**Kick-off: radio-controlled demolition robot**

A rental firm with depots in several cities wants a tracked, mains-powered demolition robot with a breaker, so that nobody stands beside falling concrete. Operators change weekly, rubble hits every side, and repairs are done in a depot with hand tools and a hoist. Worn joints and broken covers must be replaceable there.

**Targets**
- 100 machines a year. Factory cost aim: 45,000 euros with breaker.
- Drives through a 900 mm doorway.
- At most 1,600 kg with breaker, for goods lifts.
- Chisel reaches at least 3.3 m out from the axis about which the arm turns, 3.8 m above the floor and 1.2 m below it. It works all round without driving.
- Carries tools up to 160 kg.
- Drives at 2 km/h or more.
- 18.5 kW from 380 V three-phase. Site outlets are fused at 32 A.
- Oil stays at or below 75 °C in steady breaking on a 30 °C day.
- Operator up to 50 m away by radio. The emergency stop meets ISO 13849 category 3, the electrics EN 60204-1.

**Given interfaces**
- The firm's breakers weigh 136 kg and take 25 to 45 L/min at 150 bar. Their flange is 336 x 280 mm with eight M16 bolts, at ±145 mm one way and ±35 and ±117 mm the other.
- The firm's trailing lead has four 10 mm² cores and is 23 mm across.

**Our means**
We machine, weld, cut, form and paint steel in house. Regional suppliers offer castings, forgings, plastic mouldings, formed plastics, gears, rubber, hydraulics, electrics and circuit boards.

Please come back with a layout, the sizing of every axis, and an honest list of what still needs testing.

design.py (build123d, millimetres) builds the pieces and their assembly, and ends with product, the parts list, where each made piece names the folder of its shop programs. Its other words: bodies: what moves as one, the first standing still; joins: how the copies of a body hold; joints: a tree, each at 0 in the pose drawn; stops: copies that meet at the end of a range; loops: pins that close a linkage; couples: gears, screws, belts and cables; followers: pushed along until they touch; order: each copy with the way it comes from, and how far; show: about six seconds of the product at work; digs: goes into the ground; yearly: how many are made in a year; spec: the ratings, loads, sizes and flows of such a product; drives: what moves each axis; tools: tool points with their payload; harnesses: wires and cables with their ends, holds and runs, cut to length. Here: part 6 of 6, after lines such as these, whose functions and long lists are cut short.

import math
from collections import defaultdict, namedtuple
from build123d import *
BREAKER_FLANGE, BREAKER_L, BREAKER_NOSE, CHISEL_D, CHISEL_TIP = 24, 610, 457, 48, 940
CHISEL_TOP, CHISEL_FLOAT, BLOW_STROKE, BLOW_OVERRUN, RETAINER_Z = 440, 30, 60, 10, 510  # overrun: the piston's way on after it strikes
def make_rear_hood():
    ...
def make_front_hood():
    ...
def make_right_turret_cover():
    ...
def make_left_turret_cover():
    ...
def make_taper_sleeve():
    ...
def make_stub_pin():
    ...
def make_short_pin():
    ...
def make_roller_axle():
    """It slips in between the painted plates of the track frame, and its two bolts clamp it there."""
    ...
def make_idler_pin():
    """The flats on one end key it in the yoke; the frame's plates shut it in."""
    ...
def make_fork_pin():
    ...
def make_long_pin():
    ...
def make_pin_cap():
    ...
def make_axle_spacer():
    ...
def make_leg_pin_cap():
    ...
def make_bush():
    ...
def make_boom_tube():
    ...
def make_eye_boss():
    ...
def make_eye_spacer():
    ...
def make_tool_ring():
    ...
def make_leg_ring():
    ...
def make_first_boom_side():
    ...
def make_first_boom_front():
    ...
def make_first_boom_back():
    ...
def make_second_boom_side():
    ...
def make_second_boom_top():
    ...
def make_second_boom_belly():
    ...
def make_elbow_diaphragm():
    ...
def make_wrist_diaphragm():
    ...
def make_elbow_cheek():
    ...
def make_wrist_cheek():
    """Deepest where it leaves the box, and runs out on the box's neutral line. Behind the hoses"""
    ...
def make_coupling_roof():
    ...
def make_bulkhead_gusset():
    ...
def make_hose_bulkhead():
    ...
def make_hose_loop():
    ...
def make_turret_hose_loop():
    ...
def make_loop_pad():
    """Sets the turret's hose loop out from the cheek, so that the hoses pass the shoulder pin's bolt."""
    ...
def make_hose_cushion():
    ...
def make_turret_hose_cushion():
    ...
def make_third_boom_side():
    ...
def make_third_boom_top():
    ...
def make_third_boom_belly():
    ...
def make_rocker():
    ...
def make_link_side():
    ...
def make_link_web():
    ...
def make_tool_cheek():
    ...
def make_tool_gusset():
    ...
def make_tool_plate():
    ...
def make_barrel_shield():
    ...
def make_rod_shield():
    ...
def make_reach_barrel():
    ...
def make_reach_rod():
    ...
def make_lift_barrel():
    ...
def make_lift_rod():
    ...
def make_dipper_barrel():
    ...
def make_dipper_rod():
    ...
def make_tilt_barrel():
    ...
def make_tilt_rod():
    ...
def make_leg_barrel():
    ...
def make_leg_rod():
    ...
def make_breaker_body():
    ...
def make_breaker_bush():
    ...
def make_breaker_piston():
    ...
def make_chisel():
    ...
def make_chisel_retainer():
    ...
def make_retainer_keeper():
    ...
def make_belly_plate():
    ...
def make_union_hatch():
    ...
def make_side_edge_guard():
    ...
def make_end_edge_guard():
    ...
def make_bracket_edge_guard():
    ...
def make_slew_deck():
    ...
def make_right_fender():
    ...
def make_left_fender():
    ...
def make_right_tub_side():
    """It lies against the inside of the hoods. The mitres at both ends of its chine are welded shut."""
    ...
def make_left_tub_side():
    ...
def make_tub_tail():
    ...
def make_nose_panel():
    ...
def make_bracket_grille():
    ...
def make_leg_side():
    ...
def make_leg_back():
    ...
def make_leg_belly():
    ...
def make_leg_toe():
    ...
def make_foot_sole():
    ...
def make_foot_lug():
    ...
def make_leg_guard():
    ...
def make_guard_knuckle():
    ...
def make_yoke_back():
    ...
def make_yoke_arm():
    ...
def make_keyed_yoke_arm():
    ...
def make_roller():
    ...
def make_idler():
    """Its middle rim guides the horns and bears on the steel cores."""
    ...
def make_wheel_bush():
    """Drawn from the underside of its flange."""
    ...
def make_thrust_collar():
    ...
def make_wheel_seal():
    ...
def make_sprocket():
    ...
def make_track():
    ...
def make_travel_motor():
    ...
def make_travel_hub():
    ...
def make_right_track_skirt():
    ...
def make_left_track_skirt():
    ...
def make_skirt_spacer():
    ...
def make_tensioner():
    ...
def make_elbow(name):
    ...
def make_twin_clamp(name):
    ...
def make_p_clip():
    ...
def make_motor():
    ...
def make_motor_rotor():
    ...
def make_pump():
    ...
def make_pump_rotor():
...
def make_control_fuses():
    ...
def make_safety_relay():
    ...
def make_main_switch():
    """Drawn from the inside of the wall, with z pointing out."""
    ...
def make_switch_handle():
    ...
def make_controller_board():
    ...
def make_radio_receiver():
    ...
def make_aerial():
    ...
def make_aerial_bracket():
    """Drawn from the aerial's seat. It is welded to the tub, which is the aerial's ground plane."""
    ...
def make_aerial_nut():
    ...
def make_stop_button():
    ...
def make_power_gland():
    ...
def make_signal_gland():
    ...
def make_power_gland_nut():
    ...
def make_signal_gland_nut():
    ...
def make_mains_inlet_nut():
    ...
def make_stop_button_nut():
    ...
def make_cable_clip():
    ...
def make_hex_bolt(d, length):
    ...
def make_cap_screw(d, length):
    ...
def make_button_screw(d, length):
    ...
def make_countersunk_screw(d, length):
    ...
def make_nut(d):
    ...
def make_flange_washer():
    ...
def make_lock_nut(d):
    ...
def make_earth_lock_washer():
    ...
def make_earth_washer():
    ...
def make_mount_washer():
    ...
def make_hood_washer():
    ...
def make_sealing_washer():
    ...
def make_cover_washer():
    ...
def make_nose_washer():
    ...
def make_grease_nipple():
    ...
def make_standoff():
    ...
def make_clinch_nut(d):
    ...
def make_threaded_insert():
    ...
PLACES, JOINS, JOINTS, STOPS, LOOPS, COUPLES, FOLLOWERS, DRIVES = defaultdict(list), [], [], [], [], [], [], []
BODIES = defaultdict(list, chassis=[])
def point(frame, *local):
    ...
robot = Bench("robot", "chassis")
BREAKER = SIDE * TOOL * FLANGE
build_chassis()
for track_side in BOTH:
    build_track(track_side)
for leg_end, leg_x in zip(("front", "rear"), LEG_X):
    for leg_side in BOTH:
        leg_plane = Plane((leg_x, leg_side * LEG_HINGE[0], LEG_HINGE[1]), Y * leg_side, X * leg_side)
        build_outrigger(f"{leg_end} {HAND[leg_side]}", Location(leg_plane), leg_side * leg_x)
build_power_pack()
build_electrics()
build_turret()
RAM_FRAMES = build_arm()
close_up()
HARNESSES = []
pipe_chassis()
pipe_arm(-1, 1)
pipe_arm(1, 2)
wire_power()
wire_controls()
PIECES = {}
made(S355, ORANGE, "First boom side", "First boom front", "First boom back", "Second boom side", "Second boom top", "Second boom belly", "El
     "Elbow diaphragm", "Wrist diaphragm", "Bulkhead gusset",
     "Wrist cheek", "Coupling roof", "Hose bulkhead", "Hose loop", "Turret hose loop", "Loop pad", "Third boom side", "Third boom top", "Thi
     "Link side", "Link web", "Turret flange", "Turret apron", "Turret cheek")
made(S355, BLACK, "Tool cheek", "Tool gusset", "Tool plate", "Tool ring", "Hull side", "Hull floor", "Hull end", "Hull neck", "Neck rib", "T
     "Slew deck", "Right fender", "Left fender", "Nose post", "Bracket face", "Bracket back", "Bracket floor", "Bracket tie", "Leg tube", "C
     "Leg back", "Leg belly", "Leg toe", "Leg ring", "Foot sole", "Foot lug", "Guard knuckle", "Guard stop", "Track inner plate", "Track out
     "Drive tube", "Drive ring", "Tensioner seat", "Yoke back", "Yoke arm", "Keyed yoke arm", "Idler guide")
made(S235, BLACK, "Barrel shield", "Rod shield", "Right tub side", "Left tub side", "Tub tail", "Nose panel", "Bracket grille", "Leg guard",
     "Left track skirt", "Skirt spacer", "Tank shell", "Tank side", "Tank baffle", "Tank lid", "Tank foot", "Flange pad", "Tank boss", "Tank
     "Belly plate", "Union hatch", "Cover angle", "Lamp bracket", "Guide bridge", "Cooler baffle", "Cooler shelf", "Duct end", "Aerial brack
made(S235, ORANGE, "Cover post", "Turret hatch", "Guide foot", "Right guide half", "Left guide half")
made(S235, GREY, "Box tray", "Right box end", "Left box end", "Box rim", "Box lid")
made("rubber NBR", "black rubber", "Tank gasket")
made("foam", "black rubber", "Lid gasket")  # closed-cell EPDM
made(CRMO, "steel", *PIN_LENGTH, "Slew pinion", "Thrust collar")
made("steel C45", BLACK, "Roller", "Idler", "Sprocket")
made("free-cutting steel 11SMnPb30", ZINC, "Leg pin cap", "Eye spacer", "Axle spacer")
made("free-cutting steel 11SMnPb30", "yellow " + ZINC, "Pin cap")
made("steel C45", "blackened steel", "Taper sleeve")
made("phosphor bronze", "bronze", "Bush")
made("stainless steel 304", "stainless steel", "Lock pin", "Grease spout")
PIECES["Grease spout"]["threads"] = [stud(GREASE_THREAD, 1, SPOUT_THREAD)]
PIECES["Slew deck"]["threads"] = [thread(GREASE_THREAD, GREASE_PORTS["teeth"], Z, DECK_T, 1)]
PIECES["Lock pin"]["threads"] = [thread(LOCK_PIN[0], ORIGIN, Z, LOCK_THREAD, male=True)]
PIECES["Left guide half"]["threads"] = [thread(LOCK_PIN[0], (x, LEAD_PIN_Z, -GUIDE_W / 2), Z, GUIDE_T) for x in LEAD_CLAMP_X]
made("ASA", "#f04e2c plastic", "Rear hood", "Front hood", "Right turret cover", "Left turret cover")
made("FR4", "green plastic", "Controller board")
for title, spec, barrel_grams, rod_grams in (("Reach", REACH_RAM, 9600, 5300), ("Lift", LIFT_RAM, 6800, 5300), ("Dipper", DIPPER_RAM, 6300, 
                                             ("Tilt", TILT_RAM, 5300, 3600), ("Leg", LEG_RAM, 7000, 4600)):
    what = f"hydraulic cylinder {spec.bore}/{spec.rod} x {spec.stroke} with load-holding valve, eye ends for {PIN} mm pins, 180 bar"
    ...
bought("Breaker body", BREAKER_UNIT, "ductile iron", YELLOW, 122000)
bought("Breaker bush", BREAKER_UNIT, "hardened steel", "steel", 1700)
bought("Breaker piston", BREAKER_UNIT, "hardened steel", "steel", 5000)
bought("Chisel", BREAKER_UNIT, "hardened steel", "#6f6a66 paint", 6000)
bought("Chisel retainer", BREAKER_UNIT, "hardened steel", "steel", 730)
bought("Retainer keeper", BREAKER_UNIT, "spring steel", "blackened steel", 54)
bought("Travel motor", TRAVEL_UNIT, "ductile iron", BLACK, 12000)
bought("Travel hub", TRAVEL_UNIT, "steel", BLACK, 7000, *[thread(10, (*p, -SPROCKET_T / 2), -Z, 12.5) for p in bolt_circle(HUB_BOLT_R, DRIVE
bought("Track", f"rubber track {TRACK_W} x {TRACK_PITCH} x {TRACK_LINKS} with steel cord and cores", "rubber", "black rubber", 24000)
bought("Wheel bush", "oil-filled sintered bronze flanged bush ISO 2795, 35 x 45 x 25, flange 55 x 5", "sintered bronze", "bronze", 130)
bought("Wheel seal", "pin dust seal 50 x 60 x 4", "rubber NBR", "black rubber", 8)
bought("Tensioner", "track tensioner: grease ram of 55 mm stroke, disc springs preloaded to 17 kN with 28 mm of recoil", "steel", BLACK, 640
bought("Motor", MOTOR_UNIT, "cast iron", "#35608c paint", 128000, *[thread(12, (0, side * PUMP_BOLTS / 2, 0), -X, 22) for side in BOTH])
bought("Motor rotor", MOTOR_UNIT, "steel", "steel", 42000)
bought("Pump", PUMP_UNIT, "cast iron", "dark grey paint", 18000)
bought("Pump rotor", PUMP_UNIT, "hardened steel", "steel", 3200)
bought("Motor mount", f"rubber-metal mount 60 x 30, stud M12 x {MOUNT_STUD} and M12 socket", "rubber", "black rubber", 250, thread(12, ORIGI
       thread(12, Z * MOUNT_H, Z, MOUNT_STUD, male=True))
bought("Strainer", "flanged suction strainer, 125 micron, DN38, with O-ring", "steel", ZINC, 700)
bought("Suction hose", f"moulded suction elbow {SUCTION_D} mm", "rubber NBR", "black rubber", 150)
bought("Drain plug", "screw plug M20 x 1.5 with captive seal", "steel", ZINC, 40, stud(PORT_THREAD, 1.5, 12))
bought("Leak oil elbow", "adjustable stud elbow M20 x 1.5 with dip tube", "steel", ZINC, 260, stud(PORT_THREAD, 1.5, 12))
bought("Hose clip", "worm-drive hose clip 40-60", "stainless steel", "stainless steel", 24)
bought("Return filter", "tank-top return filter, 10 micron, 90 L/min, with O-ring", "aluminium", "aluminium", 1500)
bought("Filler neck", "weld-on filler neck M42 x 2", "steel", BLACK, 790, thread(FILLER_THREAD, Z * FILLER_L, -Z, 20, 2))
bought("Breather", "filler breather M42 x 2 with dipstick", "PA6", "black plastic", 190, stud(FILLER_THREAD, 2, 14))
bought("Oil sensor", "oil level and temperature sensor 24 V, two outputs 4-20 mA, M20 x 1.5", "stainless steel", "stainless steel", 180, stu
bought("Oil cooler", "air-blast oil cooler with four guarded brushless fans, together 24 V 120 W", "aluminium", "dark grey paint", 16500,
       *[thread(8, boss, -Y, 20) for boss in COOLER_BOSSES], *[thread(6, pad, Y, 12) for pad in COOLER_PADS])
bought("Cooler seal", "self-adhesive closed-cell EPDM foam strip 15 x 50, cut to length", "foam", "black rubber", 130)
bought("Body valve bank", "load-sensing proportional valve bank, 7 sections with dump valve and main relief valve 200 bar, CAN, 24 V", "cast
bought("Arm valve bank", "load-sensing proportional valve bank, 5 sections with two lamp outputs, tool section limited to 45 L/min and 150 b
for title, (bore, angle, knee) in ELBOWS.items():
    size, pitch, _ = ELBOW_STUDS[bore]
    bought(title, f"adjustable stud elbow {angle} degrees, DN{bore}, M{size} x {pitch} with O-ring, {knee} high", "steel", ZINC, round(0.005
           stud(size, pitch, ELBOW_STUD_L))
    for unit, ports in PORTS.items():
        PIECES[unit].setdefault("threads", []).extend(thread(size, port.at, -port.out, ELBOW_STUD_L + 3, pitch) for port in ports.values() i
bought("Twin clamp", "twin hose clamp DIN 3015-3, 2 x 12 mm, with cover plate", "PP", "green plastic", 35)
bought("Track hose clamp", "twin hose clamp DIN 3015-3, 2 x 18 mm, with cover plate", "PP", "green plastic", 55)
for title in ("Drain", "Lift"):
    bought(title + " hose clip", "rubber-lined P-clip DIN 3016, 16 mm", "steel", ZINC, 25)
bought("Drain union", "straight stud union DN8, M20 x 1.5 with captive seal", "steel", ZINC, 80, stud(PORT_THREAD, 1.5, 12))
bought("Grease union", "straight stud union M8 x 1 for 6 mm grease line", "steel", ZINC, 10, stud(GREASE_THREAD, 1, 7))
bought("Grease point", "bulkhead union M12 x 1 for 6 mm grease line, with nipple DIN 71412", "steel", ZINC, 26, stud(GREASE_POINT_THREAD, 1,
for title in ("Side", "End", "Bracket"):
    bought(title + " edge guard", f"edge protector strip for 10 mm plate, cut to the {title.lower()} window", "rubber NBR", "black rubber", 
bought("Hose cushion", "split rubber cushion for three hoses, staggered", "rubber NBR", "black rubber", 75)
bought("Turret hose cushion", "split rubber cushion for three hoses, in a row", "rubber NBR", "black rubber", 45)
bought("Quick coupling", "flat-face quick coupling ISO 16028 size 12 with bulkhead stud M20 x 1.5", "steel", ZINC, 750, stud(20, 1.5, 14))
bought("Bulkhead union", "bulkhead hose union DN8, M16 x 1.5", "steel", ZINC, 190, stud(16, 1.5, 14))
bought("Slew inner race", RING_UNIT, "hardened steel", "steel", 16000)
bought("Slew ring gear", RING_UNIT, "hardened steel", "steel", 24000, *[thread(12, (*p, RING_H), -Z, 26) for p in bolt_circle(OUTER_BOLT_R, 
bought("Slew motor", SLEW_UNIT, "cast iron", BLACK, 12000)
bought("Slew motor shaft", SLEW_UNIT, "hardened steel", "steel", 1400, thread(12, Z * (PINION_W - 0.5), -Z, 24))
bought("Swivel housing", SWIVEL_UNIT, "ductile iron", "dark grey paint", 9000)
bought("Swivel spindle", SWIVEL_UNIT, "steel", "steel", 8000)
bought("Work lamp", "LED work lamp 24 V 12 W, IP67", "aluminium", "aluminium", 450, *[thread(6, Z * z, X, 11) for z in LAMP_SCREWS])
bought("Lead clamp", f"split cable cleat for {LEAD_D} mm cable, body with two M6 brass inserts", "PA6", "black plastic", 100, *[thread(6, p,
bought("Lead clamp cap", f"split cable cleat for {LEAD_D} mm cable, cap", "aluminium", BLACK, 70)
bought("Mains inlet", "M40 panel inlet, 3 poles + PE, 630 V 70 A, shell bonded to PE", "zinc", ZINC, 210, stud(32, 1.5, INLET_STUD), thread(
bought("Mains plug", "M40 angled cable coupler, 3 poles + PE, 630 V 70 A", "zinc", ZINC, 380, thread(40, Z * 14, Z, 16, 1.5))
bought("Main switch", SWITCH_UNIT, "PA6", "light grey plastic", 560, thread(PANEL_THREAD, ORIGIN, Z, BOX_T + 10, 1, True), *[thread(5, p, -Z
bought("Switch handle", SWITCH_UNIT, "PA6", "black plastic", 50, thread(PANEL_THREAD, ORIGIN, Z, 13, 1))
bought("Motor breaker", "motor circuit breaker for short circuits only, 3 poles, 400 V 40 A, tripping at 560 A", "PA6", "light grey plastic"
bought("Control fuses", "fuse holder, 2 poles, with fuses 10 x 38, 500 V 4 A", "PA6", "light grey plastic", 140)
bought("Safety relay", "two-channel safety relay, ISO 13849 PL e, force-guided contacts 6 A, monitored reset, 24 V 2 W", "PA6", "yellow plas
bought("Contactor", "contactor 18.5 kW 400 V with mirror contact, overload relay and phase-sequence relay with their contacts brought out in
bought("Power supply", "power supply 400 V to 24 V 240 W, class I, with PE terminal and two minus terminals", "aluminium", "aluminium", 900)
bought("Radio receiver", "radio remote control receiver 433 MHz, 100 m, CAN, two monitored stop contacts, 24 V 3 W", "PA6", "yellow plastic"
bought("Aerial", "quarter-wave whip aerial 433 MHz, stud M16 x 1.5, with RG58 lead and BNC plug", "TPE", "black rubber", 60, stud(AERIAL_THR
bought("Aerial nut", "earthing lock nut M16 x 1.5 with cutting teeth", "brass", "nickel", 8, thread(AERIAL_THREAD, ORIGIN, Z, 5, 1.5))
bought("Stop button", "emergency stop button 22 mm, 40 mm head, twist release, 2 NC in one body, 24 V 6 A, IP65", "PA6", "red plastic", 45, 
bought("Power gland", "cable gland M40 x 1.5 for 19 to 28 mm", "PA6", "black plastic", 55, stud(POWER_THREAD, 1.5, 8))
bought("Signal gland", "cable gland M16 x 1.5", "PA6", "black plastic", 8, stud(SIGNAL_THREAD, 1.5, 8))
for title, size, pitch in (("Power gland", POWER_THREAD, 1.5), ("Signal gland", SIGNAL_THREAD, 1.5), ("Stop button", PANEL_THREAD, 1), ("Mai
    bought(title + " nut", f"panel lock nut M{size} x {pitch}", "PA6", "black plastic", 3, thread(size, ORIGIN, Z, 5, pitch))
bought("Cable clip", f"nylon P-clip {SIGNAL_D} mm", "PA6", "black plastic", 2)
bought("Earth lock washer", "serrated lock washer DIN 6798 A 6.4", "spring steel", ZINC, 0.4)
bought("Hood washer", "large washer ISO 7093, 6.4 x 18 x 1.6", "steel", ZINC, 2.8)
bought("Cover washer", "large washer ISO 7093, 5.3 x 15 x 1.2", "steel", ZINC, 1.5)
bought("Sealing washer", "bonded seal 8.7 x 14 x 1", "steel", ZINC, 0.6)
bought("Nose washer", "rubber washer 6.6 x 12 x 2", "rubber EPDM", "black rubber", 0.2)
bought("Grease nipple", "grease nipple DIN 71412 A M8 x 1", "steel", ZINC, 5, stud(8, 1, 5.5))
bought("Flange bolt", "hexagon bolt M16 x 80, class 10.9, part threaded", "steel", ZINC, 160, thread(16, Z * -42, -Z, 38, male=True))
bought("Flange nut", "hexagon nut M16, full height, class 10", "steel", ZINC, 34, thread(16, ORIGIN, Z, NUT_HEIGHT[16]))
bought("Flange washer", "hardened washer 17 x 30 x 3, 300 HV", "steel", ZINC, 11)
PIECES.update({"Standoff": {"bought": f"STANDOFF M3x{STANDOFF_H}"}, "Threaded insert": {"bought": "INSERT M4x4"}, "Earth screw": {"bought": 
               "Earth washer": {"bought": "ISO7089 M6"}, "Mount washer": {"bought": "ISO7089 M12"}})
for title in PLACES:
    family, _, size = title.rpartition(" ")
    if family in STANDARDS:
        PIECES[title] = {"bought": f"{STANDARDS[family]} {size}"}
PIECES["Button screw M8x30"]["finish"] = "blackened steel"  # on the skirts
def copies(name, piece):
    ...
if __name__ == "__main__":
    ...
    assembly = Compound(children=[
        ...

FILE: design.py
        *copies("Right fender", make_right_fender()),  # Right fender
        *copies("Right tub side", make_right_tub_side()),  # Right tub side
        *copies("Left fender", make_left_fender()),  # Left fender
        *copies("Left tub side", make_left_tub_side()),  # Left tub side
        *copies("Aerial bracket", make_aerial_bracket()),  # Aerial bracket
        *copies("Tub tail", make_tub_tail()),  # Tub tail
        *copies("Bush", make_bush()),  # Bush
        *copies("Grease nipple", make_grease_nipple()),  # Grease nipple
        *copies("Bracket edge guard", make_bracket_edge_guard()),  # Bracket edge guard
        *copies("End edge guard", make_end_edge_guard()),  # End edge guard
        *copies("Side edge guard", make_side_edge_guard()),  # Side edge guard
        *copies("Tensioner", make_tensioner()),  # Tensioner
        *copies("Yoke back", make_yoke_back()),  # Yoke back
        *copies("Yoke arm", make_yoke_arm()),  # Yoke arm
        *copies("Keyed yoke arm", make_keyed_yoke_arm()),  # Keyed yoke arm
        *copies("Idler", make_idler()),  # Idler
        *copies("Wheel bush", make_wheel_bush()),  # Wheel bush
        *copies("Wheel seal", make_wheel_seal()),  # Wheel seal
        *copies("Thrust collar", make_thrust_collar()),  # Thrust collar
        *copies("Idler pin", make_idler_pin()),  # Idler pin
        *copies("Pin cap", make_pin_cap()),  # Pin cap
        *copies("Roller", make_roller()),  # Roller
        *copies("Roller axle", make_roller_axle()),  # Roller axle
        *copies("Axle spacer", make_axle_spacer()),  # Axle spacer
        *copies("Travel motor", make_travel_motor()),  # Travel motor
        *copies("Travel hub", make_travel_hub()),  # Travel hub
        *copies("Sprocket", make_sprocket()),  # Sprocket
        *copies("Track", make_track()),  # Track
        *copies("Skirt spacer", make_skirt_spacer()),  # Skirt spacer
        *copies("Right track skirt", make_right_track_skirt()),  # Right track skirt
        *copies("Left track skirt", make_left_track_skirt()),  # Left track skirt
        *copies("Leg belly", make_leg_belly()),  # Leg belly
        *copies("Leg side", make_leg_side()),  # Leg side
        *copies("Leg back", make_leg_back()),  # Leg back
        *copies("Leg toe", make_leg_toe()),  # Leg toe
        *copies("Leg ring", make_leg_ring()),  # Leg ring
        *copies("Foot sole", make_foot_sole()),  # Foot sole
        *copies("Foot lug", make_foot_lug()),  # Foot lug
        *copies("Leg guard", make_leg_guard()),  # Leg guard
        *copies("Guard knuckle", make_guard_knuckle()),  # Guard knuckle
        *copies("Leg barrel", make_leg_barrel()),  # Leg barrel
        *copies("Leg rod", make_leg_rod()),  # Leg rod
        *copies("Stub pin", make_stub_pin()),  # Stub pin
        *copies("Taper sleeve", make_taper_sleeve()),  # Taper sleeve
        *copies("Long pin", make_long_pin()),  # Long pin
        *copies("Leg pin cap", make_leg_pin_cap()),  # Leg pin cap
        *copies("Tank shell", make_tank_shell()),  # Tank shell
        *copies("Tank baffle", make_tank_baffle()),  # Tank baffle
        *copies("Tank side", make_tank_side()),  # Tank side
        *copies("Tank lid", make_tank_lid()),  # Tank lid
        *copies("Tank foot", make_tank_foot()),  # Tank foot
        *copies("Flange pad", make_flange_pad()),  # Flange pad
        *copies("Tank cover pad", make_tank_cover_pad()),  # Tank cover pad
        *copies("Filler neck", make_filler_neck()),  # Filler neck
        *copies("Tank boss", make_tank_boss()),  # Tank boss
        *copies("Drain plug", make_drain_plug()),  # Drain plug
        *copies("Tank gasket", make_tank_gasket()),  # Tank gasket
        *copies("Tank cover", make_tank_cover()),  # Tank cover
        *copies("Breather", make_breather()),  # Breather
        *copies("Strainer", make_strainer()),  # Strainer
        *copies("Return filter", make_return_filter()),  # Return filter
        *copies("Suction hose", make_suction_hose()),  # Suction hose
        *copies("Hose clip", make_hose_clip()),  # Hose clip
        *copies("Oil sensor", make_oil_sensor()),  # Oil sensor
        *copies("Leak oil elbow", make_leak_oil_elbow()),  # Leak oil elbow
        *copies("Grease point", make_grease_point()),  # Grease point
        *copies("Drain union", make_drain_union()),  # Drain union
        *copies("Twin clamp", make_twin_clamp("Twin clamp")),  # Twin clamp
        *copies("Track hose clamp", make_twin_clamp("Track hose clamp")),  # Track hose clamp
        *copies("Drain hose clip", make_p_clip()),  # Drain hose clip
        *copies("Motor", make_motor()),  # Motor
        *copies("Motor rotor", make_motor_rotor()),  # Motor rotor
        *copies("Pump", make_pump()),  # Pump
        *copies("Pump rotor", make_pump_rotor()),  # Pump rotor
        *copies("Motor mount", make_motor_mount()),  # Motor mount
        *copies("Mount washer", make_mount_washer()),  # Mount washer
        *copies("Oil cooler", make_oil_cooler()),  # Oil cooler
        *copies("Cooler shelf", make_cooler_shelf()),  # Cooler shelf
        *copies("Duct end", make_duct_end()),  # Duct end
        *copies("Cooler baffle", make_cooler_baffle()),  # Cooler baffle
        *copies("Cooler seal", make_cooler_seal()),  # Cooler seal
        *copies("Body valve bank", make_body_valve_bank()),  # Body valve bank
        *copies("Cable clip", make_cable_clip()),  # Cable clip
        *copies("Box tray", make_box_tray()),  # Box tray
        *copies("Right box end", make_right_box_end()),  # Right box end
        *copies("Left box end", make_left_box_end()),  # Left box end
        *copies("Box rim", make_box_rim()),  # Box rim
        *copies("Standoff", make_standoff()),  # Standoff
        *copies("Controller board", make_controller_board()),  # Controller board
        *copies("Motor breaker", make_motor_breaker()),  # Motor breaker
        *copies("Contactor", make_contactor()),  # Contactor
        *copies("Control fuses", make_control_fuses()),  # Control fuses
        *copies("Safety relay", make_safety_relay()),  # Safety relay
        *copies("Power supply", make_power_supply()),  # Power supply
        *copies("Main switch", make_main_switch()),  # Main switch
        *copies("Switch handle", make_switch_handle()),  # Switch handle
        *copies("Earth lock washer", make_earth_lock_washer()),  # Earth lock washer
        *copies("Earth washer", make_earth_washer()),  # Earth washer
        *copies("Power gland", make_power_gland()),  # Power gland
        *copies("Power gland nut", make_power_gland_nut()),  # Power gland nut
        *copies("Signal gland", make_signal_gland()),  # Signal gland
        *copies("Signal gland nut", make_signal_gland_nut()),  # Signal gland nut
        *copies("Stop button", make_stop_button()),  # Stop button
        *copies("Stop button nut", make_stop_button_nut()),  # Stop button nut
        *copies("Radio receiver", make_radio_receiver()),  # Radio receiver
        *copies("Aerial", make_aerial()),  # Aerial
        *copies("Aerial nut", make_aerial_nut()),  # Aerial nut
        *copies("Sealing washer", make_sealing_washer()),  # Sealing washer
        *copies("Guide bridge", make_guide_bridge()),  # Guide bridge
        *copies("Mains inlet", make_mains_inlet()),  # Mains inlet
        *copies("Mains inlet nut", make_mains_inlet_nut()),  # Mains inlet nut
        *copies("Slew deck", make_slew_deck()),  # Slew deck
        *copies("Slew motor", make_slew_motor()),  # Slew motor
        *copies("Slew motor shaft", make_slew_motor_shaft()),  # Slew motor shaft
        *copies("Slew pinion", make_slew_pinion()),  # Slew pinion
        *copies("Swivel housing", make_swivel_housing()),  # Swivel housing
        *copies("Swivel spindle", make_swivel_spindle()),  # Swivel spindle
        *copies("Grease union", make_grease_union()),  # Grease union
        *copies("Grease spout", make_grease_spout()),  # Grease spout
        *copies("Slew inner race", make_slew_inner_race()),  # Slew inner race
        *copies("Slew ring gear", make_slew_ring_gear()),  # Slew ring gear
        *copies("Turret flange", make_turret_flange()),  # Turret flange
        *copies("Turret apron", make_turret_apron()),  # Turret apron
        *copies("Turret cheek", make_turret_cheek()),  # Turret cheek
        *copies("Cover post", make_cover_post()),  # Cover post
        *copies("Arm valve bank", make_arm_valve_bank()),  # Arm valve bank
        *copies("First boom back", make_first_boom_back()),  # First boom back
        *copies("First boom side", make_first_boom_side()),  # First boom side
        *copies("First boom front", make_first_boom_front()),  # First boom front
        *copies("Boom tube", make_boom_tube()),  # Boom tube
        *copies("Eye boss", make_eye_boss()),  # Eye boss
        *copies("Loop pad", make_loop_pad()),  # Loop pad
        *copies("Turret hose loop", make_turret_hose_loop()),  # Turret hose loop
        *copies("Turret hose cushion", make_turret_hose_cushion()),  # Turret hose cushion
        *copies("Lift hose clip", make_p_clip()),  # Lift hose clip
        *copies("Hose loop", make_hose_loop()),  # Hose loop
        *copies("Hose cushion", make_hose_cushion()),  # Hose cushion
        *copies("Fork pin", make_fork_pin()),  # Fork pin
        *copies("Reach barrel", make_reach_barrel()),  # Reach barrel
        *copies("Reach rod", make_reach_rod()),  # Reach rod
        *copies("Eye spacer", make_eye_spacer()),  # Eye spacer
        *copies("Short pin", make_short_pin()),  # Short pin
        *copies("Second boom top", make_second_boom_top()),  # Second boom top
        *copies("Second boom side", make_second_boom_side()),  # Second boom side
        *copies("Second boom belly", make_second_boom_belly()),  # Second boom belly
        *copies("Elbow diaphragm", make_elbow_diaphragm()),  # Elbow diaphragm
        *copies("Wrist diaphragm", make_wrist_diaphragm()),  # Wrist diaphragm
        *copies("Elbow cheek", make_elbow_cheek()),  # Elbow cheek
        *copies("Wrist cheek", make_wrist_cheek()),  # Wrist cheek
        *copies("Hose bulkhead", make_hose_bulkhead()),  # Hose bulkhead
        *copies("Bulkhead gusset", make_bulkhead_gusset()),  # Bulkhead gusset
        *copies("Coupling roof", make_coupling_roof()),  # Coupling roof
        *copies("Quick coupling", make_quick_coupling()),  # Quick coupling
        *copies("Bulkhead union", make_bulkhead_union()),  # Bulkhead union
        *copies("Lift barrel", make_lift_barrel()),  # Lift barrel
        *copies("Lift rod", make_lift_rod()),  # Lift rod
        *copies("Third boom belly", make_third_boom_belly()),  # Third boom belly
        *copies("Third boom side", make_third_boom_side()),  # Third boom side
        *copies("Third boom top", make_third_boom_top()),  # Third boom top
        *copies("Dipper barrel", make_dipper_barrel()),  # Dipper barrel
        *copies("Dipper rod", make_dipper_rod()),  # Dipper rod
        *copies("Tool plate", make_tool_plate()),  # Tool plate
        *copies("Tool cheek", make_tool_cheek()),  # Tool cheek
        *copies("Tool ring", make_tool_ring()),  # Tool ring
        *copies("Tool gusset", make_tool_gusset()),  # Tool gusset
        *copies("Flange washer", make_flange_washer()),  # Flange washer
        *copies("Link web", make_link_web()),  # Link web
        *copies("Link side", make_link_side()),  # Link side
        *copies("Tilt barrel", make_tilt_barrel()),  # Tilt barrel
        *copies("Tilt rod", make_tilt_rod()),  # Tilt rod
        *copies("Rocker", make_rocker()),  # Rocker
        *copies("Rod shield", make_rod_shield()),  # Rod shield
        *copies("Barrel shield", make_barrel_shield()),  # Barrel shield
        *copies("Breaker body", make_breaker_body()),  # Breaker body
        *copies("Breaker piston", make_breaker_piston()),  # Breaker piston
        *copies("Breaker bush", make_breaker_bush()),  # Breaker bush
        *copies("Chisel", make_chisel()),  # Chisel
        *copies("Chisel retainer", make_chisel_retainer()),  # Chisel retainer
        *copies("Retainer keeper", make_retainer_keeper()),  # Retainer keeper
        *copies("Box lid", make_box_lid()),  # Box lid
        *copies("Lid gasket", make_lid_gasket()),  # Lid gasket
        *copies("Belly plate", make_belly_plate()),  # Belly plate
        *copies("Union hatch", make_union_hatch()),  # Union hatch
        *copies("Nose panel", make_nose_panel()),  # Nose panel
        *copies("Bracket grille", make_bracket_grille()),  # Bracket grille
        *copies("Front hood", make_front_hood()),  # Front hood
        *copies("Hood washer", make_hood_washer()),  # Hood washer
        *copies("Nose washer", make_nose_washer()),  # Nose washer
        *copies("Work lamp", make_work_lamp()),  # Work lamp
        *copies("Lamp bracket", make_lamp_bracket()),  # Lamp bracket
        *copies("Cover angle", make_cover_angle()),  # Cover angle
        *copies("Right turret cover", make_right_turret_cover()),  # Right turret cover
        *copies("Threaded insert", make_threaded_insert()),  # Threaded insert
        *copies("Cover washer", make_cover_washer()),  # Cover washer
        *copies("Left turret cover", make_left_turret_cover()),  # Left turret cover
        *copies("Turret hatch", make_turret_hatch()),  # Turret hatch
        *copies("Rear hood", make_rear_hood()),  # Rear hood
        *copies("Mains plug", make_mains_plug()),  # Mains plug
        *copies("Guide foot", make_guide_foot()),  # Guide foot
        *copies("Right guide half", make_right_guide_half()),  # Right guide half
        *copies("Left guide half", make_left_guide_half()),  # Left guide half
        *copies("Lead clamp", make_lead_clamp()),  # Lead clamp
        *copies("Lead clamp cap", make_lead_clamp_cap()),  # Lead clamp cap
        *copies("Lock pin", make_lock_pin()),  # Lock pin
        *copies("Bolt M10x20", make_hex_bolt(10, 20)),  # Bolt M10x20
        *copies("Bolt M10x25", make_hex_bolt(10, 25)),  # Bolt M10x25
        *copies("Bolt M10x40", make_hex_bolt(10, 40)),  # Bolt M10x40
        *copies("Bolt M12x120", make_hex_bolt(12, 120)),  # Bolt M12x120
        *copies("Bolt M12x25", make_hex_bolt(12, 25)),  # Bolt M12x25
        *copies("Bolt M12x35", make_hex_bolt(12, 35)),  # Bolt M12x35
        *copies("Bolt M6x40", make_hex_bolt(6, 40)),  # Bolt M6x40
        *copies("Bolt M8x40", make_hex_bolt(8, 40)),  # Bolt M8x40
        *copies("Button screw M3x6", make_button_screw(3, 6)),  # Button screw M3x6
        *copies("Button screw M4x6", make_button_screw(4, 6)),  # Button screw M4x6
        *copies("Button screw M5x12", make_button_screw(5, 12)),  # Button screw M5x12
        *copies("Button screw M5x8", make_button_screw(5, 8)),  # Button screw M5x8
        *copies("Button screw M6x12", make_button_screw(6, 12)),  # Button screw M6x12
        *copies("Button screw M6x16", make_button_screw(6, 16)),  # Button screw M6x16
        *copies("Button screw M8x12", make_button_screw(8, 12)),  # Button screw M8x12
        *copies("Button screw M6x20", make_button_screw(6, 20)),  # Button screw M6x20
        *copies("Button screw M8x30", make_button_screw(8, 30)),  # Button screw M8x30
        *copies("Cap screw M10x30", make_cap_screw(10, 30)),  # Cap screw M10x30
        *copies("Cap screw M12x30", make_cap_screw(12, 30)),  # Cap screw M12x30
        *copies("Cap screw M12x40", make_cap_screw(12, 40)),  # Cap screw M12x40
        *copies("Cap screw M12x55", make_cap_screw(12, 55)),  # Cap screw M12x55
        *copies("Cap screw M6x30", make_cap_screw(6, 30)),  # Cap screw M6x30
        *copies("Cap screw M8x100", make_cap_screw(8, 100)),  # Cap screw M8x100
        *copies("Cap screw M8x16", make_cap_screw(8, 16)),  # Cap screw M8x16
        *copies("Cap screw M8x20", make_cap_screw(8, 20)),  # Cap screw M8x20
        *copies("Cap screw M8x55", make_cap_screw(8, 55)),  # Cap screw M8x55
        *copies("Clinch nut M5", make_clinch_nut(5)),  # Clinch nut M5
        *copies("Clinch nut M6", make_clinch_nut(6)),  # Clinch nut M6
        *copies("Earth screw", make_cap_screw(6, 12)),  # Earth screw
        *copies("Elbow DN10", make_elbow("Elbow DN10")),  # Elbow DN10
        *copies("Elbow DN16", make_elbow("Elbow DN16")),  # Elbow DN16
        *copies("Elbow DN6", make_elbow("Elbow DN6")),  # Elbow DN6
        *copies("Flange bolt", make_hex_bolt(16, 80)),  # Flange bolt
        *copies("Flange nut", make_nut(16)),  # Flange nut
        *copies("Half elbow DN12", make_elbow("Half elbow DN12")),  # Half elbow DN12
        *copies("Half elbow DN16", make_elbow("Half elbow DN16")),  # Half elbow DN16
        *copies("Half elbow DN6", make_elbow("Half elbow DN6")),  # Half elbow DN6
        *copies("Lock nut M12", make_lock_nut(12)),  # Lock nut M12
        *copies("Lock nut M6", make_lock_nut(6)),  # Lock nut M6
        *copies("Long elbow DN10", make_elbow("Long elbow DN10")),  # Long elbow DN10
        *copies("Long elbow DN12", make_elbow("Long elbow DN12")),  # Long elbow DN12
        *copies("Long elbow DN6", make_elbow("Long elbow DN6")),  # Long elbow DN6
        *copies("Sunk screw M10x30", make_countersunk_screw(10, 30)),  # Sunk screw M10x30
        *copies("Sunk screw M12x30", make_countersunk_screw(12, 30)),  # Sunk screw M12x30
    ])


def reach(*angles):
    return {"move": dict(zip(("slew", "first boom", "second boom", "third boom", "tool tilt"), angles)), "seconds": 2}


SETTING_UP = [{"move": {"rear right leg": leg, "right track": run, "left track": run}, "seconds": 2.5} for leg, run in ((75, 360), (0, 720))]
BLOWS = [{"move": {"blow": piston, "chisel": CHISEL_FLOAT + min(piston, 0)}, "seconds": seconds} for piston, seconds in ((BLOW_STROKE, 0.12), (0, 0.05), (-8, 0.03))] * 3
product = {
    "name": "Tracked demolition robot, 18.5 kW, with breaker",
    "yearly": 100,
    "pieces": PIECES,
    "bodies": BODIES,
    "joins": JOINS,  # all welds are MAG seams; screws without a lock nut are set with thread locker, which is not listed
    "joints": JOINTS,
    "stops": STOPS,
    "loops": LOOPS,
    "couples": COUPLES,
    "followers": FOLLOWERS,
    "drives": DRIVES,
    "tools": [{"on": "Chisel-1", "at": point(BREAKER, 0, 0, -CHISEL_TIP), "payload_kg": 24}],  # with the breaker's 136 kg, the rated 160 kg
    "harnesses": HARNESSES,
    "order": robot.steps,
    "digs": ["Chisel-1"],
    "show": [*SETTING_UP, reach(-25, -39, 0, 15, 26), *BLOWS, reach(30, -15, -22, 60, 69), *BLOWS, reach(0, 0, 0, 0, 0)],
    "spec": {"grams": 1440000, "volts": 380, "watts": 18500},
}
